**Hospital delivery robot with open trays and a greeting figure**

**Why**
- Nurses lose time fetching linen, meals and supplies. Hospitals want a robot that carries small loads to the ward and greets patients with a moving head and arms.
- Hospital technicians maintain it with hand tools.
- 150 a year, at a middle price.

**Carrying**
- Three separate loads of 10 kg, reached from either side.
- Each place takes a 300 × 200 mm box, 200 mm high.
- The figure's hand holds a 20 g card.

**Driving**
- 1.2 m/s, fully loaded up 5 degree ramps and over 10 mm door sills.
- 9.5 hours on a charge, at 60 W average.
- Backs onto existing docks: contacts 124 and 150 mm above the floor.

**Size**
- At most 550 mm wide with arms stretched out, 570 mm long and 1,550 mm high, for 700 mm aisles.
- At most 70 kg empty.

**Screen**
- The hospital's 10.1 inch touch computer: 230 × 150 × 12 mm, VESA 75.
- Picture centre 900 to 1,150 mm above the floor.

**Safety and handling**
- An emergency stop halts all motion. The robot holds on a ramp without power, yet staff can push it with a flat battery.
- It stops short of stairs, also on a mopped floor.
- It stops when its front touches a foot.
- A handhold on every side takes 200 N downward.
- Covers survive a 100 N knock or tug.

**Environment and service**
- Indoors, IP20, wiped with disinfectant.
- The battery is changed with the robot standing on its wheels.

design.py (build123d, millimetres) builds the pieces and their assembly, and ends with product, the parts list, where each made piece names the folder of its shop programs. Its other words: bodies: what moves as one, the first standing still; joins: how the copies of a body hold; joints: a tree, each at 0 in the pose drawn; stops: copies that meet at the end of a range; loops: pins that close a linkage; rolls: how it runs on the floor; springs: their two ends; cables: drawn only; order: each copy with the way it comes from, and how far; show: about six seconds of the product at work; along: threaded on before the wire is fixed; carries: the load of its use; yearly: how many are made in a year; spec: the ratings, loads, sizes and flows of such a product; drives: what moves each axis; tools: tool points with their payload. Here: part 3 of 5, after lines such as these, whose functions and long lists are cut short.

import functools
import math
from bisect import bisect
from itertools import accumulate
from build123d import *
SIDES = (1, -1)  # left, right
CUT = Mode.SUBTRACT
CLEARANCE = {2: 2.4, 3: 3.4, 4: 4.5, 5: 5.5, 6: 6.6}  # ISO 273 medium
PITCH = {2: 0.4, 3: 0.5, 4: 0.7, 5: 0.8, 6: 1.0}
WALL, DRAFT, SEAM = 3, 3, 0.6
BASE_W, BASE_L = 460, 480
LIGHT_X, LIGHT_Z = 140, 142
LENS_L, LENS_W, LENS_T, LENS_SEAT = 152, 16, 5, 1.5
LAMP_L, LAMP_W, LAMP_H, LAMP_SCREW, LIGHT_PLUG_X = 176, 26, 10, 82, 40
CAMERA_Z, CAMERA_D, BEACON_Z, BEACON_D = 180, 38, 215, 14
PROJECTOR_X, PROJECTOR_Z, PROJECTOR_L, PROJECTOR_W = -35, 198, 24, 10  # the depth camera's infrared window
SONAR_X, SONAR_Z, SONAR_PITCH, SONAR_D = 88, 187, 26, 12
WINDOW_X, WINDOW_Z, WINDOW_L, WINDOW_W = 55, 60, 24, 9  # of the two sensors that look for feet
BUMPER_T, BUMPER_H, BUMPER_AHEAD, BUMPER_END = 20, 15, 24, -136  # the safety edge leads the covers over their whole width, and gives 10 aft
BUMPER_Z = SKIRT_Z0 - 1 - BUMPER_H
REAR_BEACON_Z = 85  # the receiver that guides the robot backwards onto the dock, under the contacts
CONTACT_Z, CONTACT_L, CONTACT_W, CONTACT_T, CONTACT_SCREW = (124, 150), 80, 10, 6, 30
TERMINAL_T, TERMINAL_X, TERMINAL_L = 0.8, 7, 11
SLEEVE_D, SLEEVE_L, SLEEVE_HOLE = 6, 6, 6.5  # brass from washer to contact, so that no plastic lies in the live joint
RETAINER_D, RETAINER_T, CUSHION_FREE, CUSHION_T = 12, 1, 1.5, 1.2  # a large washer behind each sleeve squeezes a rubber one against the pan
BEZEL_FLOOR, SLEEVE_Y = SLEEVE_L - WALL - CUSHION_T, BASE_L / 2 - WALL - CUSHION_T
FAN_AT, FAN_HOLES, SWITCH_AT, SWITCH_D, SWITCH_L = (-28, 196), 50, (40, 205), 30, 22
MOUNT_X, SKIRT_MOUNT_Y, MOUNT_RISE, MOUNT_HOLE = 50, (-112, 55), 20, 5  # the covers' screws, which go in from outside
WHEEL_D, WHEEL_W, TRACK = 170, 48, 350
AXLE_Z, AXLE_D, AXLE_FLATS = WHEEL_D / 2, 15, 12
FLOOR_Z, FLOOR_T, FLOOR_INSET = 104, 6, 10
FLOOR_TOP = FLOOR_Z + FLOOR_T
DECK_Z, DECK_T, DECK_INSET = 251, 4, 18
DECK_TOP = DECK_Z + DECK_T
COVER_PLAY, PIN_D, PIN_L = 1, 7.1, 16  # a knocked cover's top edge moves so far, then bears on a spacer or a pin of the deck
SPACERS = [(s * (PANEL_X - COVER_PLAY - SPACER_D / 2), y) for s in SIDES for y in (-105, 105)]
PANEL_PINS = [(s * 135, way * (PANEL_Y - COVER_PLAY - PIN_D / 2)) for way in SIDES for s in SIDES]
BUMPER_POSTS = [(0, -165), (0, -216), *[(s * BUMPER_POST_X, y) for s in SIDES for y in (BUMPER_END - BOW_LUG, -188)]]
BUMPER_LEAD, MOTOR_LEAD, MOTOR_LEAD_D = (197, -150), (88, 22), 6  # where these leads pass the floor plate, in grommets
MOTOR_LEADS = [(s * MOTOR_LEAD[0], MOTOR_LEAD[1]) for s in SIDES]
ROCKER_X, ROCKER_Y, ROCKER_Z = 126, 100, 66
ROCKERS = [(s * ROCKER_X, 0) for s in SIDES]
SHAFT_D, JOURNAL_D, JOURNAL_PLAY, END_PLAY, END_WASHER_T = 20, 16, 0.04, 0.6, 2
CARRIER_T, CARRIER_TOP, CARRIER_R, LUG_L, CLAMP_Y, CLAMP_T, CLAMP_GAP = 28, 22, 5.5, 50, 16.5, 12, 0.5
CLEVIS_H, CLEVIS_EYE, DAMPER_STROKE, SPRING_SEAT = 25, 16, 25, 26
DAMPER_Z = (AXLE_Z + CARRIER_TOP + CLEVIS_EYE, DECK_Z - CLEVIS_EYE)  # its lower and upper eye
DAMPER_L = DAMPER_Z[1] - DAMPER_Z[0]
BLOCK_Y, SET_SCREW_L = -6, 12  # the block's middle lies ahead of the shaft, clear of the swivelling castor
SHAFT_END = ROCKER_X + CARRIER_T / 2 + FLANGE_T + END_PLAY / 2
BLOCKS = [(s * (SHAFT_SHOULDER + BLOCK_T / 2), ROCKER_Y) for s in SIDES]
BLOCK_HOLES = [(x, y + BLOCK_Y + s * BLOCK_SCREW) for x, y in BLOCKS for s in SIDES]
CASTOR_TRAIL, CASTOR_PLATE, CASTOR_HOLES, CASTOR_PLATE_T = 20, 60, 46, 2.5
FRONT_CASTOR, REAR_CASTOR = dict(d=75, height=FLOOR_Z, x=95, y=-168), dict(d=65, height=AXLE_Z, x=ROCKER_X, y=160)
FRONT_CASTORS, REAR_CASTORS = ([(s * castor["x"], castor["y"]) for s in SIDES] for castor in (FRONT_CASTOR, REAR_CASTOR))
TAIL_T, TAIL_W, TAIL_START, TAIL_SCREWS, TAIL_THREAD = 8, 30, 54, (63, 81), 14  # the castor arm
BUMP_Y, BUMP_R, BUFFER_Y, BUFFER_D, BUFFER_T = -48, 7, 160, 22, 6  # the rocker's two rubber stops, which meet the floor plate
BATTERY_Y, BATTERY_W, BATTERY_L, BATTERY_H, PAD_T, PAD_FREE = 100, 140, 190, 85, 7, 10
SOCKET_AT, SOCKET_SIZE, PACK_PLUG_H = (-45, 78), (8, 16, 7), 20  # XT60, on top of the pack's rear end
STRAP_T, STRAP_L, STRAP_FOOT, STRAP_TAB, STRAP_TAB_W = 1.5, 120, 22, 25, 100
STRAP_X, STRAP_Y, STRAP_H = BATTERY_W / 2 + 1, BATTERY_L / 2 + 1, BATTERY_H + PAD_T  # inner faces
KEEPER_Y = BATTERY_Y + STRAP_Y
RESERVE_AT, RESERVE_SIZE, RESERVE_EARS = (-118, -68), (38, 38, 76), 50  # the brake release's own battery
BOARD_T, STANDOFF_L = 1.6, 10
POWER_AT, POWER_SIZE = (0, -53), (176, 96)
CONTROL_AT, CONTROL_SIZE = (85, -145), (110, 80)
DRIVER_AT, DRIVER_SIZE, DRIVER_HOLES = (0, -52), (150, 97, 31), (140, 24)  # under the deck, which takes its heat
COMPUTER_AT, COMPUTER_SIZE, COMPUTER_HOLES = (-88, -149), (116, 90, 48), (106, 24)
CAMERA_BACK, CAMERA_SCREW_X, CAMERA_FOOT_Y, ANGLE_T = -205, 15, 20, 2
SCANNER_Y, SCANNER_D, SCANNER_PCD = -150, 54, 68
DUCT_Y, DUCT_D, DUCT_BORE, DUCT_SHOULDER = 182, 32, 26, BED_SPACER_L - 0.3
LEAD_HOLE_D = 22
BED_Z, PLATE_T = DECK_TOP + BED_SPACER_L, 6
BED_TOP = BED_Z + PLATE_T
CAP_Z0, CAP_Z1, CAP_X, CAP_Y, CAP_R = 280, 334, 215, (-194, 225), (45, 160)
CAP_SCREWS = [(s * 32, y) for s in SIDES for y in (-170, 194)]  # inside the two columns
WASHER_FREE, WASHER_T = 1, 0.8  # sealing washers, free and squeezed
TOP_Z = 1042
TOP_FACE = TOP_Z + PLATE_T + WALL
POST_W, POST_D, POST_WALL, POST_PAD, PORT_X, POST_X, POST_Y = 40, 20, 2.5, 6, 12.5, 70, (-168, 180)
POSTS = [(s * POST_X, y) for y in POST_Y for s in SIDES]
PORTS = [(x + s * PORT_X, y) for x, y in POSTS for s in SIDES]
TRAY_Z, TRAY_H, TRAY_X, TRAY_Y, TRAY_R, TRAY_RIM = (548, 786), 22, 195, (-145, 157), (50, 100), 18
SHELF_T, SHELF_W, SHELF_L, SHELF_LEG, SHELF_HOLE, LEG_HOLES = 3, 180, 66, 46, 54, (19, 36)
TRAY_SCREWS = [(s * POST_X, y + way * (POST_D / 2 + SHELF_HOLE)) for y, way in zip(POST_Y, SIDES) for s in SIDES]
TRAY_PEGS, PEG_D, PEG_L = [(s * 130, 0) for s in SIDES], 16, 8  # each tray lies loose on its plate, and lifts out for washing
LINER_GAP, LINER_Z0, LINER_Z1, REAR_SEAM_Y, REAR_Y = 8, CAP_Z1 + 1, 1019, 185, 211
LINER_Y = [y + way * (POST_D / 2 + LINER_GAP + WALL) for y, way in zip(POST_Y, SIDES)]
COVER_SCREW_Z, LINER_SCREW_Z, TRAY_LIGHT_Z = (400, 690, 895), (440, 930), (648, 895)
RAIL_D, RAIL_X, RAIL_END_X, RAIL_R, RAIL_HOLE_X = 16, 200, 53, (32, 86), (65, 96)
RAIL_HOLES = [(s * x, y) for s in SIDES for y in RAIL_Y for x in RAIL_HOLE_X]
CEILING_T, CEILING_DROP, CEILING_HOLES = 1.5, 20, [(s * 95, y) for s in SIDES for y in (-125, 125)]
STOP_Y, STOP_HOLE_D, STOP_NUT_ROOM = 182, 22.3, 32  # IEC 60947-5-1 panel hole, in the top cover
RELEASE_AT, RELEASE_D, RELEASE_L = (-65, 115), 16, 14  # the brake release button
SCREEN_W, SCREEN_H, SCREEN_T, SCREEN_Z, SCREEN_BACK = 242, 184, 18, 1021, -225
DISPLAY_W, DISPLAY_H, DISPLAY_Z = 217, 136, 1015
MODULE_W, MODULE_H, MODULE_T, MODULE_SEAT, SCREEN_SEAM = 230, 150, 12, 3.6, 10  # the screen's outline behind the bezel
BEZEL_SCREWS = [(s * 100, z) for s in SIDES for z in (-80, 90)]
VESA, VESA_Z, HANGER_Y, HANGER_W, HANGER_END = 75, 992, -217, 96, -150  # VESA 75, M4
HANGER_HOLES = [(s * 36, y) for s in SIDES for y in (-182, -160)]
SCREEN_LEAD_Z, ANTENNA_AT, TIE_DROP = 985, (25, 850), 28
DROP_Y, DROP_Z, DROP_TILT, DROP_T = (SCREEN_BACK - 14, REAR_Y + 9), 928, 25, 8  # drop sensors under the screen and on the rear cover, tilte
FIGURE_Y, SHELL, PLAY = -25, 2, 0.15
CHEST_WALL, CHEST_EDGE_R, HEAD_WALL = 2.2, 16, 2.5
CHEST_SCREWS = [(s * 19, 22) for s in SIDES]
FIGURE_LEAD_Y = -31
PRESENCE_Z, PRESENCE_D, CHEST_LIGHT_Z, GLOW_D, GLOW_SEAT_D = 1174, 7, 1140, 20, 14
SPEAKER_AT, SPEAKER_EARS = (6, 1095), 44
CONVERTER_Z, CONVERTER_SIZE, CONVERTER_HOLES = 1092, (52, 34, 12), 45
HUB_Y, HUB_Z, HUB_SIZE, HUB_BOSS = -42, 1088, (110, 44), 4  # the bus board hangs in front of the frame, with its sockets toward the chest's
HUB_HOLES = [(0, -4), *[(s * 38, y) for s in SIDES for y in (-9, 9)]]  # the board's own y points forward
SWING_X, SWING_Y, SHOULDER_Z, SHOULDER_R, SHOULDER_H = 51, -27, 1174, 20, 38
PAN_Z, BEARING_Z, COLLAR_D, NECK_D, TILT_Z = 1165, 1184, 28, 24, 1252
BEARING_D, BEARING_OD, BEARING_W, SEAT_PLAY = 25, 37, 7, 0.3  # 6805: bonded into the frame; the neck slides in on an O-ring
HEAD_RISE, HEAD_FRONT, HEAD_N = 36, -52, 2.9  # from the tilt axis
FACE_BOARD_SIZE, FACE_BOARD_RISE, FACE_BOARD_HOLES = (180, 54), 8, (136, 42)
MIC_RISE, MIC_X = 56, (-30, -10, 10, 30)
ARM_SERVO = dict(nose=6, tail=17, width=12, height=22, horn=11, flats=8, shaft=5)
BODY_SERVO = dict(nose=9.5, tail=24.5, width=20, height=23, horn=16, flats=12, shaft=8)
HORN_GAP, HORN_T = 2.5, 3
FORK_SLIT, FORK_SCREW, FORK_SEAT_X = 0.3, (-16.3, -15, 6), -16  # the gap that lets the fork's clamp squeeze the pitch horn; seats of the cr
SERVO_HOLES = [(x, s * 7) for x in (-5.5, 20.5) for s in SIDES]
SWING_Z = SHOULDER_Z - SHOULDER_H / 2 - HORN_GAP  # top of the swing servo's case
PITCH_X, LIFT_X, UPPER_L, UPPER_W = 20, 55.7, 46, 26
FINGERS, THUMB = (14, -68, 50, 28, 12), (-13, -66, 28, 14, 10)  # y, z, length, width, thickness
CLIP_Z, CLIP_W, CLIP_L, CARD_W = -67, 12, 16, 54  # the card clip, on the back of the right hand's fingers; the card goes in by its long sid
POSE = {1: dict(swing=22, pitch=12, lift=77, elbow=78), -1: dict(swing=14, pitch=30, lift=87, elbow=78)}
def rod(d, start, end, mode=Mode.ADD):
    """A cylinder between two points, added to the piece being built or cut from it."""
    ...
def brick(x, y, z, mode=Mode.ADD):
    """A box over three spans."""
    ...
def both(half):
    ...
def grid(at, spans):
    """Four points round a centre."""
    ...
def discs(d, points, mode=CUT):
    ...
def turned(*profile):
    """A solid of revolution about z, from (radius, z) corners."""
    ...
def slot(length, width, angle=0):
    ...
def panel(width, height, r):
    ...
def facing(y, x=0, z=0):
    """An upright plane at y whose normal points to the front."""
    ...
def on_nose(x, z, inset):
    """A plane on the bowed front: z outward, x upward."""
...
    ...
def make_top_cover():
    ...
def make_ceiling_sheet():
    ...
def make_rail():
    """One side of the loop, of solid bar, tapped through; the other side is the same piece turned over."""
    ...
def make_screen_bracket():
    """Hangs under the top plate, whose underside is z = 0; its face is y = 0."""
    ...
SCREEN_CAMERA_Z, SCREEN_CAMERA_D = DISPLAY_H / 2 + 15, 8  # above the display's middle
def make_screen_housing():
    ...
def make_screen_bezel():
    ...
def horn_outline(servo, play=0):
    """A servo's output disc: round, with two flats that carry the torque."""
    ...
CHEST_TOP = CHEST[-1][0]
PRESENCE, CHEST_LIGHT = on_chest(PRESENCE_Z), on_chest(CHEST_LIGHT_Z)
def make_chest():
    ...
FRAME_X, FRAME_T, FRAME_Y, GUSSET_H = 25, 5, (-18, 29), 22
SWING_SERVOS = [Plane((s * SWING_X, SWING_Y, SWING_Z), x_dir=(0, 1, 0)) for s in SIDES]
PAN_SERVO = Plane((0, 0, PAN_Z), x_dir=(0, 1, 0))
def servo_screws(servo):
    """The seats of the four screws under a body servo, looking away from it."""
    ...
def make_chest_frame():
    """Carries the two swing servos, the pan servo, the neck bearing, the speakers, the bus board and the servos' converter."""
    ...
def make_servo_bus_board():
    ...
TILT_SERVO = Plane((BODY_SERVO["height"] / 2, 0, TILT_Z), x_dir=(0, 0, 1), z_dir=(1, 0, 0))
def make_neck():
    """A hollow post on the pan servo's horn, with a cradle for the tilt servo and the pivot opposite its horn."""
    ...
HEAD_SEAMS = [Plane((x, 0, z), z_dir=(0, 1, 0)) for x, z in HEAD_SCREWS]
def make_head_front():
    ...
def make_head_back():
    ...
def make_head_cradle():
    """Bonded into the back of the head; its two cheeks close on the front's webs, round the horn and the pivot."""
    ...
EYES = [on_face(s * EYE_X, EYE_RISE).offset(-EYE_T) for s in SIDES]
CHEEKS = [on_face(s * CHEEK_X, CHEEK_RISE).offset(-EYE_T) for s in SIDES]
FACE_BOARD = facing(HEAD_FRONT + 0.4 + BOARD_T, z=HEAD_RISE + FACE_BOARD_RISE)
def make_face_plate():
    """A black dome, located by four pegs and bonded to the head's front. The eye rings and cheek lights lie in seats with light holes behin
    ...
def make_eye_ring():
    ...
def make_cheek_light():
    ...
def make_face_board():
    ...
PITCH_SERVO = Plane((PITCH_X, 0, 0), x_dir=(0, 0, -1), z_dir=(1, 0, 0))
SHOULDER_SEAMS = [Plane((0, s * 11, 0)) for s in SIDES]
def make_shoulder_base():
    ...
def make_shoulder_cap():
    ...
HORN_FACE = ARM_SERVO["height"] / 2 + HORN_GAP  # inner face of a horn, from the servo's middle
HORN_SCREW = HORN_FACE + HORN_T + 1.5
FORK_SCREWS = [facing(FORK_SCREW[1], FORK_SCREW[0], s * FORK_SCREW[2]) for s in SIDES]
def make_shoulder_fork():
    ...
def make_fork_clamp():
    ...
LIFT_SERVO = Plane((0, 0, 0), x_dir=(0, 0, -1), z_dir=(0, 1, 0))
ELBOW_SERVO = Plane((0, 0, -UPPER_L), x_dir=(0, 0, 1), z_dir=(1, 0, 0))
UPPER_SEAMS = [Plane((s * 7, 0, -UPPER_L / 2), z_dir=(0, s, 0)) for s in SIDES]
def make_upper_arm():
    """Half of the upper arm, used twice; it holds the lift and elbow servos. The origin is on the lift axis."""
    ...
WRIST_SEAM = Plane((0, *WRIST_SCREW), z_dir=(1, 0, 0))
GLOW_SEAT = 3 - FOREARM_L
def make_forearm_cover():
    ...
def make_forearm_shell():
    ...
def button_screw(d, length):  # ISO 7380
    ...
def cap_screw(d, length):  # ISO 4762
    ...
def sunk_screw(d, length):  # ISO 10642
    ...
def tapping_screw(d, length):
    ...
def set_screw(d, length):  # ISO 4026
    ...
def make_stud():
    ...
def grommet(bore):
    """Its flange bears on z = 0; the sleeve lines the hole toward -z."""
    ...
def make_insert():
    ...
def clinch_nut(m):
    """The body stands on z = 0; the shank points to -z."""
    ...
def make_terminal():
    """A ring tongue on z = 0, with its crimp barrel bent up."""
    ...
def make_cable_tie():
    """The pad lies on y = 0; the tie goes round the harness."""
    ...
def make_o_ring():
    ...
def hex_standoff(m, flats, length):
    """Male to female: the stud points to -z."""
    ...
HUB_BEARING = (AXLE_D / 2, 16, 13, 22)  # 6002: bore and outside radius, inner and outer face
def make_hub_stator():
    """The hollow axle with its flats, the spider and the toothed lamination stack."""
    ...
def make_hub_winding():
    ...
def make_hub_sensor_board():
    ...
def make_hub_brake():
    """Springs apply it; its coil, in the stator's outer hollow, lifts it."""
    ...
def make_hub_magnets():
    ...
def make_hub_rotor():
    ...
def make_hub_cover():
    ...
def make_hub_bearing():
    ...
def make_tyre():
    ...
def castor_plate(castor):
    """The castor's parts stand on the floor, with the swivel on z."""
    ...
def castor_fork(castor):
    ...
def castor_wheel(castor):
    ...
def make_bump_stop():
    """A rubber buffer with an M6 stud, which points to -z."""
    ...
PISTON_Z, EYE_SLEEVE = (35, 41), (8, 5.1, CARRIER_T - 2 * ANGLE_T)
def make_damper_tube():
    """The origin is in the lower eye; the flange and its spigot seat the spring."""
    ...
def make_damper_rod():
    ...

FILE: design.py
def make_battery():
    """With its socket, and a handle on the rear face."""
    with BuildPart() as part:
        extrude(panel(BATTERY_W, BATTERY_L, 6), BATTERY_H)
        fillet(part.edges().group_by(Axis.Z)[-1], 5)
        extrude(Pos(*SOCKET_AT, BATTERY_H) * panel(*SOCKET_SIZE[:2], 1), SOCKET_SIZE[2])
        brick(both(45), (BATTERY_L / 2, BATTERY_L / 2 + 7), (48, 66))
        brick(both(40), (BATTERY_L / 2, BATTERY_L / 2 + 5), (48, 66), CUT)
    return part.part


def make_battery_plug():
    width, length, depth = SOCKET_SIZE
    with BuildPart() as part:
        extrude(panel(width + 4, length + 4, 2), PACK_PLUG_H)
        extrude(panel(width - 0.1, length - 0.1, 1), depth, mode=CUT)
    return part.part


def make_release_battery():
    width, length, height = RESERVE_SIZE
    with BuildPart() as part:
        extrude(panel(width, RESERVE_EARS + 12, 4), 3)
        extrude(panel(width - 1, length, 8), height)
        pierce(holes(CLEARANCE[4], [(0, s * RESERVE_EARS / 2) for s in SIDES]), Plane.XY, 5)
    return part.part


def finned_unit(size, hole_spans, fins):
    """A boxed electronic unit on a flange, with cooling fins on top."""
    length, width, height = size
    with BuildPart() as part:
        extrude(panel(length, width, 4), 3)
        extrude(panel(length - 22, width, 3), height)
        with Locations((0, 0, height)):
            with GridLocations(8, 0, fins, 1):
                Box(4, width - 36, 12, mode=CUT)
        pierce(holes(CLEARANCE[4], grid((0, 0), hole_spans)), Plane.XY, 5)
    return part.part


def make_motor_driver():
    return finned_unit(DRIVER_SIZE, DRIVER_HOLES, 14)


def make_computer():
    return finned_unit(COMPUTER_SIZE, COMPUTER_HOLES, 10)


def make_scanner():
    """Hangs under the deck, whose underside is z = 0; the optical head stands in the slot."""
    with BuildPart() as part:
        add(turned((0, -32), (36, -32), (38, -30), (38, 0), (SCANNER_D / 2, 0), (SCANNER_D / 2, 24), (SCANNER_D / 2 - 3, 27), (0, 27)))
        for x, y in SCANNER_HOLES:
            rod(3, (x, y - SCANNER_Y, 0), (x, y - SCANNER_Y, -8), CUT)
    return part.part


def make_depth_camera():
    """Its back is z = 0; the lens barrel and the projector's window reach through the front panel."""
    reach, r = CAMERA_BACK + BASE_L / 2 + 1, CAMERA_D / 2
    with BuildPart() as part:
        extrude(slot(80, 42), 24)
        for rim, depth in ((6, 24), (0, reach - 1.5)):
            extrude(Pos(PROJECTOR_X, PROJECTOR_Z - CAMERA_Z) * slot(PROJECTOR_L + rim, PROJECTOR_W + rim), depth)
        add(turned((0, 24), (r, 24), (r, reach - 1), (r - 1, reach), (r - 4, reach), (r - 5, reach - 3), (7, reach - 3), (5, reach - 1), (0, reach - 0.5)))
        for s in SIDES:
            rod(3, (s * CAMERA_SCREW_X, 0, 0), (s * CAMERA_SCREW_X, 0, 8), CUT)
    return part.part


def make_sonar():
    """Two cans on a small housing; z = 0 is the face of the outer can's seat."""
    with BuildPart() as part:
        extrude(Pos(0, 0, -14) * panel(46, 20, 3), 7)
        for s in SIDES:
            rod(SONAR_D, (s * SONAR_PITCH / 2, 0, -7), (s * SONAR_PITCH / 2, 0, 2 - s * 1.6))
    return part.part


def make_foot_sensor():
    with BuildPart() as part:
        extrude(slot(WINDOW_L, WINDOW_W), -5)
        extrude(Pos(0, 0, -5) * panel(WINDOW_L + 6, WINDOW_W + 5, 2), -10)
    return part.part


def make_drop_sensor():
    with BuildPart() as part:
        extrude(slot(WINDOW_L, WINDOW_W), -DROP_T)
    return part.part


def button(d, seat, depth, crown):
    """A domed lamp or sensor head; its flange bears on z = 0."""
    return turned((0, -depth), (seat / 2, -depth), (seat / 2, 0), (d / 2, 0), (d / 2, crown * 0.5), (d * 0.38, crown * 0.8), (d * 0.2, crown * 0.96), (0, crown))


def make_bumper():
    """One length of safety edge, laid round the bow from side to side."""
    with BuildPart() as part:
        extrude(bumper_plan(0), BUMPER_H)
        fillet(part.edges().filter_by(Axis.Z, reverse=True), 5)
        extrude(bumper_plan(BUMPER_T), BUMPER_H, mode=CUT)
        split(bisect_by=facing(BUMPER_END), keep=Keep.TOP)
    return part.part


def make_fan():
    with BuildPart() as part:
        with BuildSketch():
            RectangleRounded(60, 60, 4)
            Circle(28.5, mode=CUT)
            Circle(12)
            with PolarLocations(19, 7):
                Rectangle(22, 7, rotation=25)
            discs(4, grid((0, 0), (FAN_HOLES, FAN_HOLES)))
        extrude(amount=15)
    return part.part


def make_stop_barrel():
    """z = 0 is the panel's face."""
    return turned((0, -WALL - 8), (11, -WALL - 8), (11, 0), (20, 0), (20, 2), (14, 3), (14, 12), (6.05, 12), (6.05, -3.5), (0, -3.5))


def make_stop_contacts():
    """The ring nut that clamps the button, with the two opening contacts under it."""
    with BuildPart() as part:
        add(Pos(0, 0, -8) * ring(24, 22, 8))
        add(Pos(0, 0, -4) * ring(25, 22, 4))
        extrude(Pos(0, 0, -8) * panel(30, 24, 2), -28)
    return part.part


def make_stop_head():
    return turned((0, 0.5), (6, 0.5), (6, 17), (19, 17), (20, 19), (20, 24), (15, 28), (0, 30))


def make_touchscreen():
    with BuildPart() as part:
        extrude(panel(MODULE_W, MODULE_H, 1), MODULE_T)
        for x, z in VESA_HOLES:
            rod(4, (x, z - DISPLAY_Z, 0), (x, z - DISPLAY_Z, 9), CUT)
    return part.part


def slab(width, height, t):
    with BuildPart() as part:
        extrude(panel(width, height, 1.5), t)
    return part.part


def make_speaker():
    with BuildPart() as part:
        add(turned((0, 0), (17, 0), (17, 14), (15, 14), (5, 9), (0, 11)))
        extrude(slot(SPEAKER_EARS + 7, 8), 2)
        pierce(holes(2.6, [(s * SPEAKER_EARS / 2, 0) for s in SIDES]), Plane.XY, 5)
    return part.part


def make_converter():
    length, width, height = CONVERTER_SIZE
    with BuildPart() as part:
        add(bare_board((length, width), 2, 2.6, [(s * CONVERTER_HOLES / 2, 0) for s in SIDES]))
        brick(both(17), both(width / 2 - 1), (BOARD_T, height))
    return part.part


def make_arm_servo():
    s = ARM_SERVO
    with BuildPart() as part:
        extrude(Pos((s["tail"] - s["nose"]) / 2, 0) * panel(s["nose"] + s["tail"], s["width"], 1), s["height"] / 2, both=True)
        rod(s["shaft"] + 0.06, (0, 0, -s["height"]), (0, 0, s["height"]), CUT)
    return part.part


def make_arm_horn():
    """The servo's through shaft, with a horn at each end."""
    with BuildPart() as part:
        rod(ARM_SERVO["shaft"], (0, 0, -HORN_FACE), (0, 0, HORN_FACE))
        for s in SIDES:
            extrude(Pos(0, 0, s * HORN_FACE) * horn_outline(ARM_SERVO), s * HORN_T)
            rod(2, (0, 0, s * (HORN_FACE + HORN_T)), (0, 0, s * (HORN_FACE - 3)), CUT)
    return part.part


def make_card_clip():
    """Its foot is bonded at y = 0; the card goes in from -z."""
    with BuildPart() as part:
        with BuildSketch(Plane.YZ):
            Polygon((0, 0), (0, -CLIP_L), (0.4, -CLIP_L), (0.4, -0.4), (1.6, -0.4), (0.5, 3 - CLIP_L), (1.7, -CLIP_L), (2.1, -CLIP_L), (0.9, 3 - CLIP_L), (2, 0), align=None)
        extrude(amount=CLIP_W / 2, both=True)
    return part.part


def make_body_servo():
    s = BODY_SERVO
    with BuildPart() as part:
        extrude(Pos((s["tail"] - s["nose"]) / 2, 0) * panel(s["nose"] + s["tail"], s["width"], 2), -s["height"])
        rod(s["shaft"] + 0.06, (0, 0, 0), (0, 0, -12), CUT)
        for x, y in SERVO_HOLES:
            rod(2, (x, y, -s["height"]), (x, y, 6 - s["height"]), CUT)
    return part.part


def make_body_horn():
    with BuildPart() as part:
        rod(BODY_SERVO["shaft"], (0, 0, -12), (0, 0, HORN_GAP))
        extrude(Pos(0, 0, HORN_GAP) * horn_outline(BODY_SERVO), HORN_T)
        rod(3, (0, 0, HORN_GAP + HORN_T), (0, 0, -1), CUT)
    return part.part


# ---------------------------------------------------------------- where everything sits

UP, DOWN, FRONT, BACK = (0, 0, 1), (0, 0, -1), (0, -1, 0), (0, 1, 0)
SIDE_NAME = {1: "left", -1: "right"}
FIGURE = Pos(0, FIGURE_Y, 0)
HEAD_AT = FIGURE * Pos(0, 0, TILT_Z)
FLIP, ABOUT = Rot(180, 0, 0), Rot(0, 0, 180)


def level(points, z, way=UP):
    """Places at one height, with their own z along way."""
    return [Plane((x, y, z), x_dir=(1, 0, 0), z_dir=way).location for x, y in points]


def upright(points, y, way):
    """Places (x, z) in one upright plane, with their own z along way."""
    return [Plane((x, y, z), x_dir=(1, 0, 0), z_dir=way).location for x, z in points]


def copies(piece, places):
    return [(place.location if isinstance(place, Plane) else place) * piece for place in places]


def on_pivot(x, way):
    """Left and right on the rockers' axis, with their own z outward (1) or inward (-1)."""
    return [Plane((s * x, ROCKER_Y, ROCKER_Z), x_dir=(0, 1, 0), z_dir=(s * way, 0, 0)).location for s in SIDES]


def castor_axles(castor):
    return [Pos(s * castor["x"], castor["y"] + CASTOR_TRAIL, castor["d"] / 2) * Rot(0, 90, 0) for s in SIDES]


def arm_frames(side):
    pose, turn = POSE[side], Location() if side > 0 else ABOUT
    shoulder_at = FIGURE * Pos(side * SWING_X, SWING_Y, SHOULDER_Z) * turn * Rot(0, 0, -side * pose["swing"])
    fork_at = shoulder_at * Pos(LIFT_X, 0, 0) * Rot(-side * pose["pitch"], 0, 0)
    upper_at = fork_at * Rot(0, -pose["lift"], 0)
    return shoulder_at, fork_at, upper_at, upper_at * Pos(0, 0, -UPPER_L) * turn * Rot(-pose["elbow"], 0, 0)


SHOULDERS, FORKS, UPPERS, FOREARMS = zip(*map(arm_frames, SIDES))
CARD_CLIP = FOREARMS[1] * Pos(0, FINGERS[0] + FINGERS[4] / 2, CLIP_Z)
HUBS = [Plane((s * TRACK / 2, 0, AXLE_Z), x_dir=(0, s, 0), z_dir=(s, 0, 0)).location for s in SIDES]
LAMPS = [on_nose(s * LIGHT_X, LIGHT_Z, LAMP_INSET).location for s in SIDES] + [on_wall((0, LINER_Y[0] - WALL, z), BACK).location for z in TRAY_LIGHT_Z]
SONARS = [Plane((s * SONAR_X, y, SONAR_Z), x_dir=(s, 0, 0), z_dir=way).location for y, way in ((-233, FRONT), (236.5, BACK)) for s in SIDES]
FOOT_SENSORS = upright([(s * WINDOW_X, WINDOW_Z) for s in SIDES], -238, FRONT)
BEACONS = upright([(0, BEACON_Z)], -BASE_L / 2, FRONT) + upright([(0, REAR_BEACON_Z)], BASE_L / 2, BACK)
MOUNT_NUTS = [at * upright([(0, MOUNT_RISE)], ANGLE_T, BACK)[0] for at in MOUNTS]
MOUNT_SEATS = [at * facing(-wall, z=MOUNT_RISE).location for at, wall in zip(MOUNTS, [WALL] * 4 + [LAMP_INSET] * 2 + [WALL] * 2)]
CLEVISES = [Plane((s * ROCKER_X, 0, z), x_dir=(s * way, 0, 0), z_dir=(0, 0, way)).location for z, way in ((AXLE_Z + CARRIER_TOP, 1), (DECK_Z, -1)) for s in SIDES]
DAMPER_NUTS, DAMPER_BOLTS = ([at * Plane((s * CARRIER_T / 2, 0, CLEVIS_EYE), z_dir=(s, 0, 0)).location for at in CLEVISES] for s in SIDES)
OUTER_FACES = [(y - s * POST_D / 2, (0, -s, 0)) for y, s in zip(POST_Y, SIDES)]
INNER_FACES = [(y + s * POST_D / 2, (0, s, 0)) for y, s in zip(POST_Y, SIDES)]
FRONT_BOSSES = [Plane((x, OUTER_FACES[0][0], z), x_dir=(x, 0, 0), z_dir=FRONT).location for x, z in COVER_SCREWS]
REAR_BOSSES = upright(COVER_SCREWS, *OUTER_FACES[1])
SPEAKERS = [FIGURE * Plane((s * FRAME_X, *SPEAKER_AT), x_dir=(0, 0, 1), z_dir=(s, 0, 0)).location for s in SIDES]
BUS_BOARD = FIGURE * level([(0, HUB_Y)], HUB_Z, DOWN)[0]
CONVERTER = FIGURE * upright([(0, CONVERTER_Z)], FRAME_Y[1], BACK)[0]
MICROPHONES = HEAD_AT * Plane((0, HEAD_FRONT + HEAD_WALL, HEAD_RISE + MIC_RISE), x_dir=(1, 0, 0), z_dir=BACK).location
GROMMETS = level(on_figure([(0, FIGURE_LEAD_Y)]), TOP_Z, DOWN) + upright([(0, SCREEN_LEAD_Z)], HANGER_Y + SHELF_T, BACK) + level([BUMPER_LEAD], FLOOR_TOP)
BRACKET_SCREWS = [(s * POST_X, BED_TOP + z) for z in POST_BRACKET_HOLES for s in SIDES]
BRACKET_NUTS = [at * Pos(0, 0, SHELF_T) for face in INNER_FACES for at in upright(BRACKET_SCREWS, *face)]
CONTACT_SEATS = [at * Pos(0, 0, TERMINAL_T * (x < 0)) for (x, _), at in zip(CONTACT_SCREWS, upright(CONTACT_SCREWS, SLEEVE_Y - RETAINER_T, FRONT))]
BOARD_Z = FLOOR_TOP + STANDOFF_L
PACK_PLUG = Pos(SOCKET_AT[0], BATTERY_Y + SOCKET_AT[1], FLOOR_TOP + BATTERY_H)

CEILING_Z = TOP_Z - CEILING_DROP - CEILING_T
BODY_SERVOS = [FIGURE * servo.location for servo in (*SWING_SERVOS, PAN_SERVO, TILT_SERVO)]
BODY_HORNS = [*[at * Pos(0, 0, SWING_Z - SHOULDER_Z) for at in SHOULDERS], *BODY_SERVOS[2:]]
ARM_SERVOS = [at for k in (0, 1) for at in (SHOULDERS[k] * PITCH_SERVO.location, UPPERS[k] * LIFT_SERVO.location, UPPERS[k] * ELBOW_SERVO.location)]
ARM_HORNS = [at for k in (0, 1) for at in (FORKS[k] * Pos(-LIFT_X, 0, 0) * PITCH_SERVO.location, FORKS[k] * LIFT_SERVO.location,
                                           FOREARMS[k] * Pos(0, 0, UPPER_L) * ELBOW_SERVO.location)]
HORN_SCREWS = [at * turn * Pos(0, 0, HORN_SCREW) for k in (1, 2, 4, 5) for at in [ARM_HORNS[k]] for turn in (Location(), FLIP)]
PITCH_SEATS, PITCH_WASHER_T = [at * Plane.YZ.offset(FORK_SEAT_X).location for at in FORKS], 0.3
ARM_SEAMS = [at * seam.offset(SHELL).location for k in (0, 1) for at, seams in ((SHOULDERS[k], SHOULDER_SEAMS), (UPPERS[k], UPPER_SEAMS), (FOREARMS[k], [WRIST_SEAM])) for seam in seams]

if __name__ == "__main__":
    assembly = Compound(children=[
        Pos(0, 0, FLOOR_Z) * make_floor_plate(),  # Floor plate-1
        *copies(castor_plate(FRONT_CASTOR), level(FRONT_CASTORS, 0)),  # Castor plate
        *copies(castor_fork(FRONT_CASTOR), level(FRONT_CASTORS, 0)),  # Castor fork
        *copies(castor_wheel(FRONT_CASTOR), castor_axles(FRONT_CASTOR)),  # Castor wheel
        *copies(castor_plate(REAR_CASTOR), level(REAR_CASTORS, 0)),  # Rear castor plate
        *copies(castor_fork(REAR_CASTOR), level(REAR_CASTORS, 0)),  # Rear castor fork
        *copies(castor_wheel(REAR_CASTOR), castor_axles(REAR_CASTOR)),  # Rear castor wheel
        *copies(button_screw(6, 8), level(FRONT_CASTOR_SCREWS, FLOOR_Z - CASTOR_PLATE_T, DOWN) + level(REAR_CASTOR_SCREWS, AXLE_Z - CASTOR_PLATE_T, DOWN)),  # Castor screw
        *copies(make_deck_spacer(), level(SPACERS, FLOOR_TOP)),  # Deck spacer
        *copies(button_screw(6, 16), level(SPACERS, FLOOR_Z, DOWN) + level(BLOCK_HOLES + BUMPER_POSTS, FLOOR_TOP)),  # Floor screw
        *copies(make_bumper_post(), level(BUMPER_POSTS, BUMPER_Z + BUMPER_H)),  # Bumper post
        Pos(0, 0, BUMPER_Z + BUMPER_H) * Rot(0, 180, 0) * make_bumper_bow(),  # Bumper bow-1
        *copies(sunk_screw(6, 25), level(BUMPER_POSTS, BUMPER_Z, DOWN)),  # Bow screw
        Pos(0, 0, BUMPER_Z) * make_bumper(),  # Bumper-1
        on_pivot(0, 1)[0] * make_pivot_shaft(),  # Pivot shaft-1
        *copies(make_pivot_block(), level(BLOCKS, ROCKER_Z)),  # Pivot block
        *copies(set_screw(6, SET_SCREW_L), upright([(x, ROCKER_Z) for x, _ in BLOCKS], ROCKER_Y - JOURNAL_D / 2 - SET_SCREW_L, FRONT)),  # Shaft set screw
        *copies(make_wheel_carrier(), level(ROCKERS, AXLE_Z)),  # Wheel carrier
        *copies(make_pivot_bush(), on_pivot(ROCKER_X - CARRIER_T / 2, 1) + on_pivot(ROCKER_X + CARRIER_T / 2, -1)),  # Pivot bush
        *copies(ring(22, CLEARANCE[6], END_WASHER_T), on_pivot(SHAFT_END, 1)),  # Pivot washer
        *copies(button_screw(6, 16), on_pivot(SHAFT_END + END_WASHER_T, 1)),  # Pivot screw
        *copies(make_axle_clamp(), level(ROCKERS, CLAMP_TOP - CLAMP_T)),  # Axle clamp
        *copies(cap_screw(6, 40), level(CLAMP_SCREWS, AXLE_Z + CARRIER_TOP + ANGLE_T)),  # Clamp screw
        *copies(make_damper_clevis(), CLEVISES),  # Damper clevis
        *copies(button_screw(6, 8), level(CLAMP_SCREWS, DECK_Z - ANGLE_T, DOWN)),  # Clevis screw
        *copies(clinch_nut(5), DAMPER_NUTS),  # Clevis nut
        *copies(button_screw(5, 35), DAMPER_BOLTS),  # Damper bolt
        *copies(make_damper_tube(), level(ROCKERS, DAMPER_Z[0])),  # Damper tube
        *copies(make_damper_rod(), level(ROCKERS, DAMPER_Z[0])),  # Damper rod
        *copies(ring(*EYE_SLEEVE), [at * Pos(0, 0, ANGLE_T - CARRIER_T) for at in DAMPER_BOLTS]),  # Damper sleeve
        *copies(make_suspension_spring(), level(ROCKERS, DAMPER_Z[0] + SPRING_SEAT)),  # Suspension spring
        *copies(grommet(MOTOR_LEAD_D), level(MOTOR_LEADS, FLOOR_TOP)),  # Slit grommet
        *copies(make_bump_stop(), level([(x, BUMP_Y) for x, _ in ROCKERS], CLAMP_TOP)),  # Bump stop
        *copies(make_castor_arm(), level(ROCKERS, AXLE_Z)),  # Castor arm
        *copies(button_screw(6, 20), level([(x, y) for x, _ in ROCKERS for y in TAIL_SCREWS], TAIL_TOP)),  # Castor arm screw
        *copies(make_rebound_buffer(), level([(x, BUFFER_Y) for x, _ in ROCKERS], TAIL_TOP)),  # Rebound buffer
        *copies(make_hub_stator(), HUBS),  # Hub motor stator
        *copies(make_hub_winding(), HUBS),  # Hub motor winding
        *copies(make_hub_sensor_board(), HUBS),  # Hub motor encoder
        *copies(make_hub_brake(), HUBS),  # Hub motor brake
        *copies(make_hub_rotor(), HUBS),  # Hub motor rotor
        *copies(make_hub_magnets(), HUBS),  # Hub motor magnets
        *copies(make_hub_cover(), HUBS),  # Hub motor cover
        *copies(make_hub_bearing(), [hub * Pos(0, 0, z) for hub in HUBS for z in (HUB_BEARING[2], -HUB_BEARING[3])]),  # Hub motor bearing
        *copies(make_tyre(), HUBS),  # Tyre
        Pos(0, BATTERY_Y, FLOOR_TOP) * make_battery(),  # Battery-1
        PACK_PLUG * make_battery_plug(),  # Battery plug-1
        Pos(0, BATTERY_Y, FLOOR_TOP + STRAP_H - PAD_FREE) * make_battery_pad(),  # Battery pad-1
        Pos(0, BATTERY_Y, FLOOR_TOP) * make_battery_strap(),  # Battery strap-1
        Pos(0, KEEPER_Y, FLOOR_TOP) * make_battery_keeper(),  # Battery keeper-1
        *copies(button_screw(4, 8), level(KEEPER_SCREWS, FLOOR_TOP + ANGLE_T)),  # Keeper screw
        Pos(*RESERVE_AT, FLOOR_TOP) * make_release_battery(),  # Release battery-1
        Pos(*DRIVER_AT, DECK_Z) * FLIP * make_motor_driver(),  # Motor driver-1
        *copies(button_screw(4, 8), level(DRIVER_SCREWS, DECK_Z - 3, DOWN)),  # Driver screw
        Pos(*COMPUTER_AT, FLOOR_TOP) * make_computer(),  # Navigation computer-1
        Pos(0, CAMERA_BACK, FLOOR_TOP) * make_camera_bracket(),  # Camera bracket-1
        *copies(button_screw(4, 8), level(STRAP_SCREWS, FLOOR_TOP + STRAP_T) + level(COMPUTER_SCREWS + RESERVE_SCREWS, FLOOR_TOP + 3) + level(CAMERA_FOOT, FLOOR_TOP + ANGLE_T)),  # Unit screw
        facing(CAMERA_BACK, z=CAMERA_Z).location * make_depth_camera(),  # Depth camera-1
        *copies(button_screw(3, 8), upright([(s * CAMERA_SCREW_X, CAMERA_Z) for s in SIDES], CAMERA_BACK + ANGLE_T, BACK)),  # Camera screw
        *copies(hex_standoff(3, 5.5, STANDOFF_L), level(STANDOFFS, FLOOR_TOP)),  # Board standoff
        Pos(*POWER_AT, BOARD_Z) * make_power_board(),  # Power board-1
        Pos(*CONTROL_AT, BOARD_Z) * make_control_board(),  # Control board-1
        *copies(button_screw(3, 8), level(STANDOFFS, BOARD_Z + BOARD_T)),  # Board screw
        Pos(0, 0, DECK_Z) * make_deck_plate(),  # Deck plate-1
        *copies(ring(PIN_D, 4, PIN_L), level(PANEL_PINS, DECK_TOP, DOWN)),  # Panel pin
        *copies(make_stud(), level(SPACERS, DECK_Z + DECK_T / 2 + 15)),  # Deck stud
        *copies(make_bed_spacer(), level(SPACERS, DECK_TOP)),  # Bed spacer
        Pos(0, SCANNER_Y, DECK_Z) * make_scanner(),  # Laser scanner-1
        *copies(button_screw(3, 10), level(SCANNER_HOLES, DECK_TOP)),  # Scanner screw
        Pos(0, DUCT_Y, DECK_TOP) * make_cable_duct(),  # Cable duct-1
        Location() * make_left_skirt(),  # Left skirt-1
        Location() * make_right_skirt(),  # Right skirt-1
        Location() * make_front_panel(),  # Front panel-1
        Location() * make_rear_panel(),  # Rear panel-1
        *copies(make_cover_mount(), MOUNTS),  # Cover mount
        *copies(clinch_nut(4), MOUNT_NUTS),  # Mount nut
        *copies(button_screw(4, 8), MOUNT_FEET),  # Mount foot screw
        *copies(ring(9, 4, WASHER_FREE), MOUNT_SEATS),  # Mount washer
        *copies(button_screw(4, 12), [at * Pos(0, 0, WASHER_T) for at in MOUNT_SEATS]),  # Mount screw
        *copies(make_light_housing(), LAMPS),  # Light housing
        *copies(make_light_lens(), [at * Pos(0, 0, -LENS_SEAT) for at in LAMPS]),  # Light lens
        *copies(make_light_board(), [at * Pos(0, 0, -LAMP_H - BOARD_T) for at in LAMPS]),  # Light board
        *copies(tapping_screw(2.2, 6.5), [at * Pos(x, y, -LAMP_H - BOARD_T) * FLIP for at in LAMPS for x, y in LIGHT_BOARD_HOLES]),  # Light screw
        *copies(make_sonar(), SONARS),  # Ultrasonic sensor
        *copies(make_foot_sensor(), FOOT_SENSORS),  # Foot sensor
        *copies(button(BEACON_D + 3, BEACON_D, 12, 2), BEACONS),  # Docking sensor
        *copies(make_contact_bezel(), upright([(0, z) for z in CONTACT_Z], BASE_L / 2, BACK)),  # Contact bezel
        *copies(make_charging_contact(), upright([(0, z) for z in CONTACT_Z], SLEEVE_Y + SLEEVE_L, BACK)),  # Charging contact
        *copies(ring(SLEEVE_D, 3.2, SLEEVE_L), upright(CONTACT_SCREWS, SLEEVE_Y, BACK)),  # Contact sleeve
        *copies(ring(RETAINER_D, SLEEVE_D, CUSHION_FREE), upright(CONTACT_SCREWS, BASE_L / 2 - WALL, FRONT)),  # Rubber washer
        *copies(ring(RETAINER_D, 3.2, RETAINER_T), upright(CONTACT_SCREWS, SLEEVE_Y, FRONT)),  # Contact washer
        *copies(make_terminal(), upright([(-CONTACT_SCREW, z) for z in CONTACT_Z], SLEEVE_Y - RETAINER_T, FRONT)),  # Ring terminal
        *copies(button_screw(3, 12), CONTACT_SEATS),  # Contact screw
        *copies(make_fan(), upright([FAN_AT], BASE_L / 2 - WALL, FRONT)),  # Fan
        *copies(button_screw(4, 12), upright(FAN_SCREWS, BASE_L / 2, BACK)),  # Fan screw
        *copies(button(SWITCH_D + 4, SWITCH_D, SWITCH_L, 4), upright([SWITCH_AT], BASE_L / 2, BACK)),  # Main switch
        *copies(ring(SWITCH_D + 6, SWITCH_D, 4), upright([SWITCH_AT], BASE_L / 2 - WALL, FRONT)),  # Switch nut
        Pos(0, 0, BED_Z) * make_bed_plate(),  # Bed plate-1
        *copies(sunk_screw(6, 20), level(SPACERS, BED_TOP)),  # Bed screw
        *copies(make_column_post(), [Pos(x, y, BED_TOP) * (ABOUT if y > 0 else Location()) for x, y in POSTS]),  # Column post
        *copies(button_screw(6, 20), level(PORTS, BED_Z, DOWN)),  # Post screw
        Location() * make_base_top(),  # Base top-1
        *copies(hex_standoff(4, 7, CAP_Z1 - WALL - BED_TOP), level(CAP_SCREWS, BED_TOP)),  # Base top standoff
        *copies(ring(9, 4, WASHER_FREE), level(CAP_SCREWS, CAP_Z1)),  # Sealing washer
        *copies(button_screw(4, 8), level(CAP_SCREWS, CAP_Z1 + WASHER_T)),  # Base top screw
        *copies(make_tray_bracket(), [Pos(0, y, z) * (ABOUT if y > 0 else Location()) for y, _ in INNER_FACES for z in TRAY_Z]),  # Tray bracket
        *copies(button_screw(5, 25), [at for face in OUTER_FACES for at in upright(BRACKET_SCREWS, *face)]),  # Bracket screw
        *copies(clinch_nut(5), BRACKET_NUTS),  # Bracket nut
        *copies(clinch_nut(3), [at for z in TRAY_Z for at in level(TRAY_SCREWS, z - SHELF_T, DOWN)]),  # Tray nut
        *copies(make_cable_tie(), [Pos(0, INNER_FACES[1][0], z - TIE_DROP) for z in TRAY_Z]),  # Cable tie
        *copies(make_tray_plate(), [Pos(0, 0, z) for z in TRAY_Z]),  # Tray plate
        *copies(make_tray(), [Pos(0, 0, z) for z in TRAY_Z]),  # Tray
        *copies(sunk_screw(3, 8), [at for z in TRAY_Z for at in level(TRAY_SCREWS, z + SHELF_T)]),  # Tray screw
        *copies(make_tray_peg(), [at for z in TRAY_Z for at in level(TRAY_PEGS, z + SHELF_T, DOWN)]),  # Tray peg
        *copies(make_bracket_seal(), [at for y, s in zip(LINER_Y, SIDES) for at in upright([(0, z - SHELF_T / 2) for z in TRAY_Z], y - s * WALL, (0, -s, 0))]),  # Bracket seal
        Pos(0, 0, TOP_Z) * make_top_plate(),  # Top plate-1
        *copies(sunk_screw(6, 20), level(PORTS, TOP_Z + PLATE_T)),  # Top screw
        *copies(make_rail(), [Pos(0, 0, TOP_Z - RAIL_D / 2) * Rot(0, turn, 0) for turn in (0, 180)]),  # Rail
        *copies(sunk_screw(5, 20), level(RAIL_HOLES, TOP_Z + PLATE_T)),  # Rail screw
        Pos(0, HANGER_Y, TOP_Z) * make_screen_bracket(),  # Screen bracket-1
        *copies(button_screw(4, 8), level(HANGER_HOLES, TOP_Z - SHELF_T, DOWN)),  # Screen bracket screw
        *copies(grommet(LEAD_HOLE_D - 4), GROMMETS),  # Grommet
        Location() * make_top_cover(),  # Top cover-1
        Pos(0, STOP_Y, TOP_FACE) * make_stop_barrel(),  # Stop button barrel-1
        Pos(0, STOP_Y, TOP_FACE) * make_stop_head(),  # Stop button-1
        Pos(0, STOP_Y, TOP_FACE - WALL) * make_stop_contacts(),  # Stop contacts-1
        Pos(*RELEASE_AT, TOP_FACE) * button(RELEASE_D + 3, RELEASE_D, RELEASE_L, 3),  # Release button-1
        Pos(*RELEASE_AT, TOP_FACE - WALL) * FLIP * ring(RELEASE_D + 5, RELEASE_D, 3),  # Release nut-1
        *copies(hex_standoff(4, 7, CEILING_DROP), level(CEILING_HOLES, TOP_Z, DOWN)),  # Ceiling standoff
        Pos(0, 0, CEILING_Z) * make_ceiling_sheet(),  # Ceiling sheet-1
        *copies(button_screw(4, 8), level(CEILING_HOLES, CEILING_Z, DOWN)),  # Ceiling screw
        Location() * make_front_cover(),  # Front cover-1
        Location() * make_rear_cover(),  # Rear cover-1
        HOOD_AT * make_sensor_hood(),  # Sensor hood-1
        *copies(make_drop_sensor(), DROP_SEATS),  # Drop sensor
        *copies(make_front_cover_boss(), FRONT_BOSSES),  # Front cover boss
        *copies(make_rear_cover_boss(), REAR_BOSSES),  # Rear cover boss
        *copies(make_insert(), [at * FLIP for at in FRONT_BOSSES + REAR_BOSSES]),  # Boss insert
        *copies(button_screw(4, 30), [at for face in INNER_FACES for at in upright(COVER_SCREWS, *face)]),  # Cover screw
        *copies(slab(20, 90, 0.6), upright([(s * ANTENNA_AT[0], ANTENNA_AT[1]) for s in SIDES], REAR_Y - WALL, FRONT)),  # Antenna
        Location() * make_front_liner(),  # Front liner-1
        Location() * make_rear_liner(),  # Rear liner-1
        *copies(make_liner_boss(), [at for face in INNER_FACES for at in upright(LINER_SCREWS, *face)]),  # Liner boss
        *copies(button_screw(4, 16), [at for y, (_, way) in zip(LINER_Y, INNER_FACES) for at in upright(LINER_SCREWS, y, way)]),  # Liner screw
        SCREEN_AT * make_screen_housing(),  # Screen housing-1
        SCREEN_AT * Pos(0, 0, MODULE_SEAT) * make_touchscreen(),  # Touchscreen-1
        SCREEN_AT * make_screen_bezel(),  # Screen bezel-1
        *copies(tapping_screw(2.2, 9.5), [SCREEN_AT * at for at in level(BEZEL_SCREWS, SCREEN_SEAM - 4, DOWN)]),  # Bezel screw
        SCREEN_AT * Pos(0, SCREEN_CAMERA_Z, SCREEN_T) * button(SCREEN_CAMERA_D + 2, SCREEN_CAMERA_D, 9, 0.8),  # Screen camera-1
        *copies(button_screw(4, 20), upright(VESA_HOLES, HANGER_Y + SHELF_T, BACK)),  # Screen screw
        FIGURE * make_chest_frame(),  # Chest frame-1
        FIGURE * make_chest(),  # Chest-1
        *copies(make_insert(), level(FIGURE_SCREWS, TOP_FACE, DOWN)),  # Figure insert
        *copies(button_screw(4, 16), level(FIGURE_SCREWS, TOP_Z, DOWN)),  # Figure screw
        *copies(tapping_screw(2.9, 9.5), level(on_figure(CHEST_SCREWS), CHEST_TOP)),  # Chest screw
        *copies(make_speaker(), SPEAKERS),  # Speaker
        BUS_BOARD * make_servo_bus_board(),  # Servo bus board-1
        *copies(tapping_screw(2.2, 6.5), [at * Pos(s * SPEAKER_EARS / 2, 0, 2) for at in SPEAKERS for s in SIDES] + [BUS_BOARD * Pos(x, y, BOARD_T) for x, y in HUB_HOLES]),  # Frame screw
        CONVERTER * make_converter(),  # Servo converter-1
        *copies(tapping_screw(2.2, 6.5), [CONVERTER * Pos(s * CONVERTER_HOLES / 2, 0, BOARD_T) for s in SIDES]),  # Converter screw
        FIGURE * PRESENCE.location * button(PRESENCE_D + 3, PRESENCE_D, 9, 3),  # Presence sensor-1
        FIGURE * CHEST_LIGHT.location * button(GLOW_D, GLOW_SEAT_D, 6, 3),  # Chest light-1
        *copies(button(GLOW_D, GLOW_SEAT_D, 6, 7), [at * Pos(0, 0, GLOW_SEAT) * FLIP for at in FOREARMS]),  # Hand light
        CARD_CLIP * make_card_clip(),  # Card clip-1
        *copies(make_body_servo(), BODY_SERVOS),  # Body servo
        *copies(make_body_horn(), BODY_HORNS),  # Body servo horn
        *copies(cap_screw(2, 8), [FIGURE * seat.location for servo in (*SWING_SERVOS, PAN_SERVO, TILT_SERVO) for seat in servo_screws(servo)]),  # Servo screw
        *copies(button_screw(3, 8), [at * Pos(0, 0, HORN_GAP + HORN_T + 3) for at in BODY_HORNS[:3]]),  # Body horn screw
        FIGURE * Pos(0, 0, BEARING_Z) * ring(BEARING_OD, 29.2, BEARING_W),  # Neck bearing outer-1
        FIGURE * Pos(0, 0, BEARING_Z) * ring(28.8, BEARING_D, BEARING_W),  # Neck bearing inner-1
        FIGURE * make_neck(),  # Neck-1
        FIGURE * Pos(0, 0, BEARING_Z + BEARING_W / 2) * make_o_ring(),  # Neck O-ring-1
        HEAD_AT * make_head_front(),  # Head front-1
        HEAD_AT * make_head_back(),  # Head back-1
        HEAD_AT * make_head_cradle(),  # Head cradle-1
        *copies(tapping_screw(2.9, 9.5), [HEAD_AT * seam.offset(SHELL).location for seam in HEAD_SEAMS]),  # Head screw
        HEAD_AT * make_face_plate(),  # Face-1
        *copies(make_eye_ring(), [HEAD_AT * eye.location for eye in EYES]),  # Eye ring
        *copies(make_cheek_light(), [HEAD_AT * cheek.location for cheek in CHEEKS]),  # Cheek light
        HEAD_AT * FACE_BOARD.location * make_face_board(),  # Face board-1
        *copies(tapping_screw(2.2, 6.5), [HEAD_AT * FACE_BOARD.location * Pos(*at) * FLIP for at in grid((0, 0), FACE_BOARD_HOLES)]),  # Face screw
        MICROPHONES * slab(72, 14, 3),  # Microphone array-1
        *copies(make_shoulder_base(), SHOULDERS),  # Shoulder base
        *copies(make_shoulder_cap(), SHOULDERS),  # Shoulder cap
        *copies(make_shoulder_fork(), FORKS),  # Shoulder fork
        *copies(make_fork_clamp(), FORKS),  # Fork clamp
        *copies(tapping_screw(2.2, 19), [at * seat.location for at in FORKS for seat in FORK_SCREWS]),  # Fork screw
        *copies(ring(5, 2.2, PITCH_WASHER_T), PITCH_SEATS),  # Pitch horn washer

        *copies(cap_screw(2, 8), [at * Pos(0, 0, PITCH_WASHER_T) for at in PITCH_SEATS]),  # Pitch horn screw
        *copies(make_upper_arm(), [at * turn for at in UPPERS for turn in (Location(), ABOUT)]),  # Upper arm
        *copies(make_forearm_shell(), FOREARMS),  # Forearm shell
        *copies(make_forearm_cover(), FOREARMS),  # Forearm cover
        *copies(make_arm_servo(), ARM_SERVOS),  # Arm servo
        *copies(make_arm_horn(), ARM_HORNS),  # Arm servo horn
        *copies(cap_screw(2, 6), HORN_SCREWS),  # Horn screw
        *copies(tapping_screw(2.2, 9.5), ARM_SEAMS),  # Arm screw
    ])


# ---------------------------------------------------------------- product

def named(piece, *numbers):
    return [f"{piece}-{n}" for n in numbers]


def first(piece, count, after=0):
    return named(piece, *range(after + 1, after + count + 1))


def spot(place, *point):
    """A point given in a place's own coordinates."""
    return [round(v, 3) for v in Plane(place).from_local_coords(point or (0, 0, 0))]


def along(place, *way):
    return [round(v, 6) for v in Plane(place).from_local_coords(way) - place.position]


def made(material, finish, **more):
    return dict(material=material, finish=finish, **more)


def unit(name, grams, finish="black plastic", material="ABS", threads=()):
    return dict(bought=name, grams=grams, finish=finish, material=material, **({"threads": list(threads)} if threads else {}))


def thread(d, start, end, male=False, pitch=None):
    return {"male": male, "d": d, "pitch": pitch or PITCH[d], "from": list(start), "to": list(end)}


def standoff_threads(m, length):
    return [thread(m, (0, 0, 0), (0, 0, -5.5), male=True), thread(m, (0, 0, length), (0, 0, length - 8))]


WHITE, BLACK, WHITE_PAINT, BLACK_PAINT, GLOW = "#f2efec plastic", "#17171b plastic", "#f2efec paint", "#17171b paint", "#7cc4ff plastic"
STEEL, ALUMINIUM, SHEET_ALUMINIUM = "mild steel S235", "aluminium 6061-T6", "aluminium 5052-H32"
MADE = {
    "Floor plate": made(STEEL, "zinc steel"), "Deck plate": made(STEEL, BLACK_PAINT), "Bed plate": made(STEEL, BLACK_PAINT), "Top plate": made(ALUMINIUM, "aluminium"),
    "Pivot shaft": made("stainless steel 303", "steel"), "Pivot block": made(ALUMINIUM, "aluminium"), "Castor arm": made(STEEL, "zinc steel"),
    "Deck spacer": made(ALUMINIUM, "aluminium"), "Bed spacer": made(ALUMINIUM, "black anodised aluminium"),
    "Wheel carrier": made(ALUMINIUM, "aluminium"), "Axle clamp": made(STEEL, "zinc steel"), "Pivot bush": made("acetal (POM)", "white plastic"),
    "Rebound buffer": made("rubber NR", "black rubber"), "Bracket seal": made("rubber EPDM", "black rubber"), "Cable duct": made("acetal (POM)", BLACK),
    "Battery strap": made("galvanised steel DX51D", "zinc steel"), "Battery pad": made("foam", "dark grey foam"), "Battery keeper": made("galvanised steel DX51D", "zinc steel"),
    "Camera bracket": made("galvanised steel DX51D", "zinc steel"), "Tray peg": made("ABS", BLACK), "Screen bezel": made("PA12", BLACK_PAINT), "Head cradle": made("PA12", "grey plastic"),
    "Power board": made("FR4", "green"), "Control board": made("FR4", "green"), "Light board": made("FR4", "white"), "Face board": made("FR4", "black"),
    "Left skirt": made("ABS", WHITE), "Right skirt": made("ABS", WHITE), "Front panel": made("ABS", BLACK), "Rear panel": made("ABS", BLACK),
    "Cover mount": made("galvanised steel DX51D", "zinc steel"), "Light housing": made("PA12", BLACK), "Light lens": made("acrylic", GLOW),
    "Contact bezel": made("PA12", BLACK), "Charging contact": made("brass C260", "nickel"),
    "Base top": made("ABS", BLACK), "Column post": made("aluminium 6063-T6", "aluminium"), "Tray bracket": made(STEEL, BLACK_PAINT),
    "Tray plate": made(SHEET_ALUMINIUM, BLACK_PAINT), "Tray": made("ABS", BLACK), "Rail": made("aluminium 6063-T6", BLACK_PAINT), "Screen bracket": made(STEEL, "zinc steel"),
    "Top cover": made("ABS", BLACK), "Ceiling sheet": made(SHEET_ALUMINIUM, BLACK_PAINT), "Front cover": made("ABS", WHITE), "Rear cover": made("ABS", WHITE),
    "Front liner": made("ABS", WHITE), "Rear liner": made("ABS", "#5f5aa6 plastic"), "Front cover boss": made("PA12", "grey plastic"), "Rear cover boss": made("PA12", "grey plastic"),
    "Liner boss": made("ABS", WHITE), "Screen housing": made("PA12", BLACK_PAINT), "Chest frame": made("PA12", "grey plastic"), "Chest": made("ABS", WHITE),
    "Neck": made("PA12", "grey plastic"), "Head front": made("ABS", WHITE), "Head back": made("ABS", WHITE), "Face": made("PA12", BLACK_PAINT),
    "Eye ring": made("acrylic", GLOW), "Cheek light": made("acrylic", "#2f6fb0 plastic"),
    **{name: made("PA12", WHITE_PAINT) for name in ("Shoulder base", "Shoulder cap", "Shoulder fork", "Upper arm", "Forearm shell", "Forearm cover", "Fork clamp", "Sensor hood")},
    "Bumper bow": made(STEEL, BLACK_PAINT), "Bumper post": made(ALUMINIUM, "aluminium"), "Damper clevis": made("galvanised steel DX51D", "zinc steel"),
    "Suspension spring": made("spring steel", "zinc steel"), "Servo bus board": made("FR4", "green"),
}
# Machine screws that go into metal are bought with a dry nylon locking patch (DIN 267-28).
STANDARD = {
    "ISO7380 M6x8": ["Castor screw", "Clevis screw"], "ISO7380 M6x16": ["Floor screw", "Pivot screw"], "ISO7380 M6x20": ["Post screw", "Castor arm screw"], "ISO4762 M6x40": ["Clamp screw"],
    "ISO10642 M6x20": ["Bed screw", "Top screw"], "ROD M6x30": ["Deck stud"], "ISO7380 M5x25": ["Bracket screw"], "ISO10642 M5x20": ["Rail screw"],
    "ISO7380 M4x8": ["Unit screw", "Keeper screw", "Driver screw", "Base top screw", "Screen bracket screw", "Ceiling screw", "Mount foot screw"], "ISO7380 M4x12": ["Mount screw", "Fan screw"],
    "ISO7380 M4x16": ["Liner screw", "Figure screw"], "ISO7380 M4x20": ["Screen screw"], "ISO7380 M4x30": ["Cover screw"],
    "ISO7380 M3x8": ["Camera screw", "Board screw", "Body horn screw"], "ISO7380 M3x10": ["Scanner screw"], "ISO7380 M3x12": ["Contact screw"],
    "ISO4762 M2x8": ["Servo screw", "Pitch horn screw"], "ISO7089 M2": ["Pitch horn washer"], "ISO4762 M2x6": ["Horn screw"], "INSERT M4x8": ["Boss insert", "Figure insert"],
    "TAPPING 2.2x6.5": ["Light screw", "Frame screw", "Converter screw", "Face screw"], "TAPPING 2.2x9.5": ["Arm screw", "Bezel screw"], "TAPPING 2.9x9.5": ["Head screw", "Chest screw"],
    "BEARING 6805": ["Neck bearing outer", "Neck bearing inner"], "ORING 21.9x2": ["Neck O-ring"],
    "TAPPING 2.2x19": ["Fork screw"], "ISO7380 M5x35": ["Damper bolt"], "ISO10642 M6x25": ["Bow screw"], "CLINCH M4": ["Mount nut"],
    "CLINCH M5": ["Bracket nut", "Clevis nut"], "CLINCH M3": ["Tray nut"], "ISO10642 M3x8": ["Tray screw"], "ISO4026 M6x12": ["Shaft set screw"], "STANDOFF M4x16": ["Panel pin"],
}
HUB_MOTOR = "6.5 inch brushless hub motor 24 V 200 W, 6 N m rated, 16 N m peak, with Hall sensors, 4096 count encoder and spring-applied brake 10 N m, IP54"
CASTOR, SMALL_CASTOR = (f"swivel castor {size['d']} mm, {size['height']:g} high, 40 kg, with ball race and top plate" for size in (FRONT_CASTOR, REAR_CASTOR))
SERVO = "serial bus servo 5 V with 288:1 gearbox, overload clutch, 8 mm steel shaft in two ball bearings and absolute encoder, 0.9 N m stall"
MICRO_SERVO = "micro serial bus servo 5 V with 266:1 gearbox, overload clutch, position potentiometer and steel through shaft, 0.3 N m stall"
DAMPER = f"oil damper with spring seats and sleeved eyes, {DAMPER_L:g} between centres at half of its {DAMPER_STROKE} stroke, 3 N s/mm both ways"
STOP = "emergency stop button 22 mm, twist to release"
BOUGHT = {
    "Hub motor stator": unit(HUB_MOTOR, 1100, "steel", "steel"), "Hub motor winding": unit(HUB_MOTOR, 420, "copper", "copper"),
    "Hub motor encoder": unit(HUB_MOTOR, 12, "green plastic", "FR4"), "Hub motor rotor": unit(HUB_MOTOR, 720, "black paint", "aluminium"),
    "Hub motor magnets": unit(HUB_MOTOR, 240, "nickel", "steel"), "Hub motor cover": unit(HUB_MOTOR, 160, "black paint", "aluminium"),
    "Hub motor brake": unit(HUB_MOTOR, 300, "steel", "steel"), "Hub motor bearing": unit(HUB_MOTOR, 30, "steel", "steel"), "Tyre": unit(HUB_MOTOR, 400, "black rubber", "polyurethane"),
    "Castor plate": unit(CASTOR, 130, "zinc steel", "steel"), "Castor fork": unit(CASTOR, 135, "zinc steel", "steel"), "Castor wheel": unit(CASTOR, 120, "dark grey plastic", "polyurethane"),
    "Rear castor plate": unit(SMALL_CASTOR, 130, "zinc steel", "steel"), "Rear castor fork": unit(SMALL_CASTOR, 110, "zinc steel", "steel"),
    "Rear castor wheel": unit(SMALL_CASTOR, 90, "dark grey plastic", "polyurethane"), "Pivot washer": unit("large washer DIN 440 M6, 22 x 2", 5, "zinc steel", "steel"),
    "Damper tube": unit(DAMPER, 50, "black anodised aluminium", "aluminium"), "Damper rod": unit(DAMPER, 50, "steel", "steel"), "Damper sleeve": unit(DAMPER, 6, "steel", "steel"),
    "Bump stop": unit("rubber buffer 20 x 10 with M6 stud", 10, "black rubber", "rubber", [thread(6, (0, 0, 0), (0, 0, -10), male=True)]),
    "Battery": unit("lithium-ion battery pack 25.2 V 25.6 Ah with protection board, 40 A fuse and thermistor", 4400, "#1f6fd0 plastic"),
    "Battery plug": unit("angled XT60 plug 60 A", 8, "#f0c419 plastic", "PA6"),
    "Release battery": unit("primary pack of eight CR123A cells, 24 V, with resettable fuse for protection and screw ears", 170),
    "Release button": unit("momentary push button 16 mm, 36 V 2 A", 8, "#f0c419 plastic", threads=[thread(RELEASE_D, (0, 0, 0), (0, 0, -9), male=True, pitch=1)]),
    "Release nut": unit("panel nut M16x1", 2, threads=[thread(RELEASE_D, (0, 0, 0), (0, 0, 3), pitch=1)]),
    "Motor driver": unit("two-axis hub servo driver 24 V, 15 A rated and 30 A peak an axis, with supply current limit, RS485", 420, "black anodised aluminium", "aluminium"),
    "Navigation computer": unit("navigation computer 12 V 15 W with IMU, Wi-Fi and 4G", 520, "dark grey paint", "aluminium"),
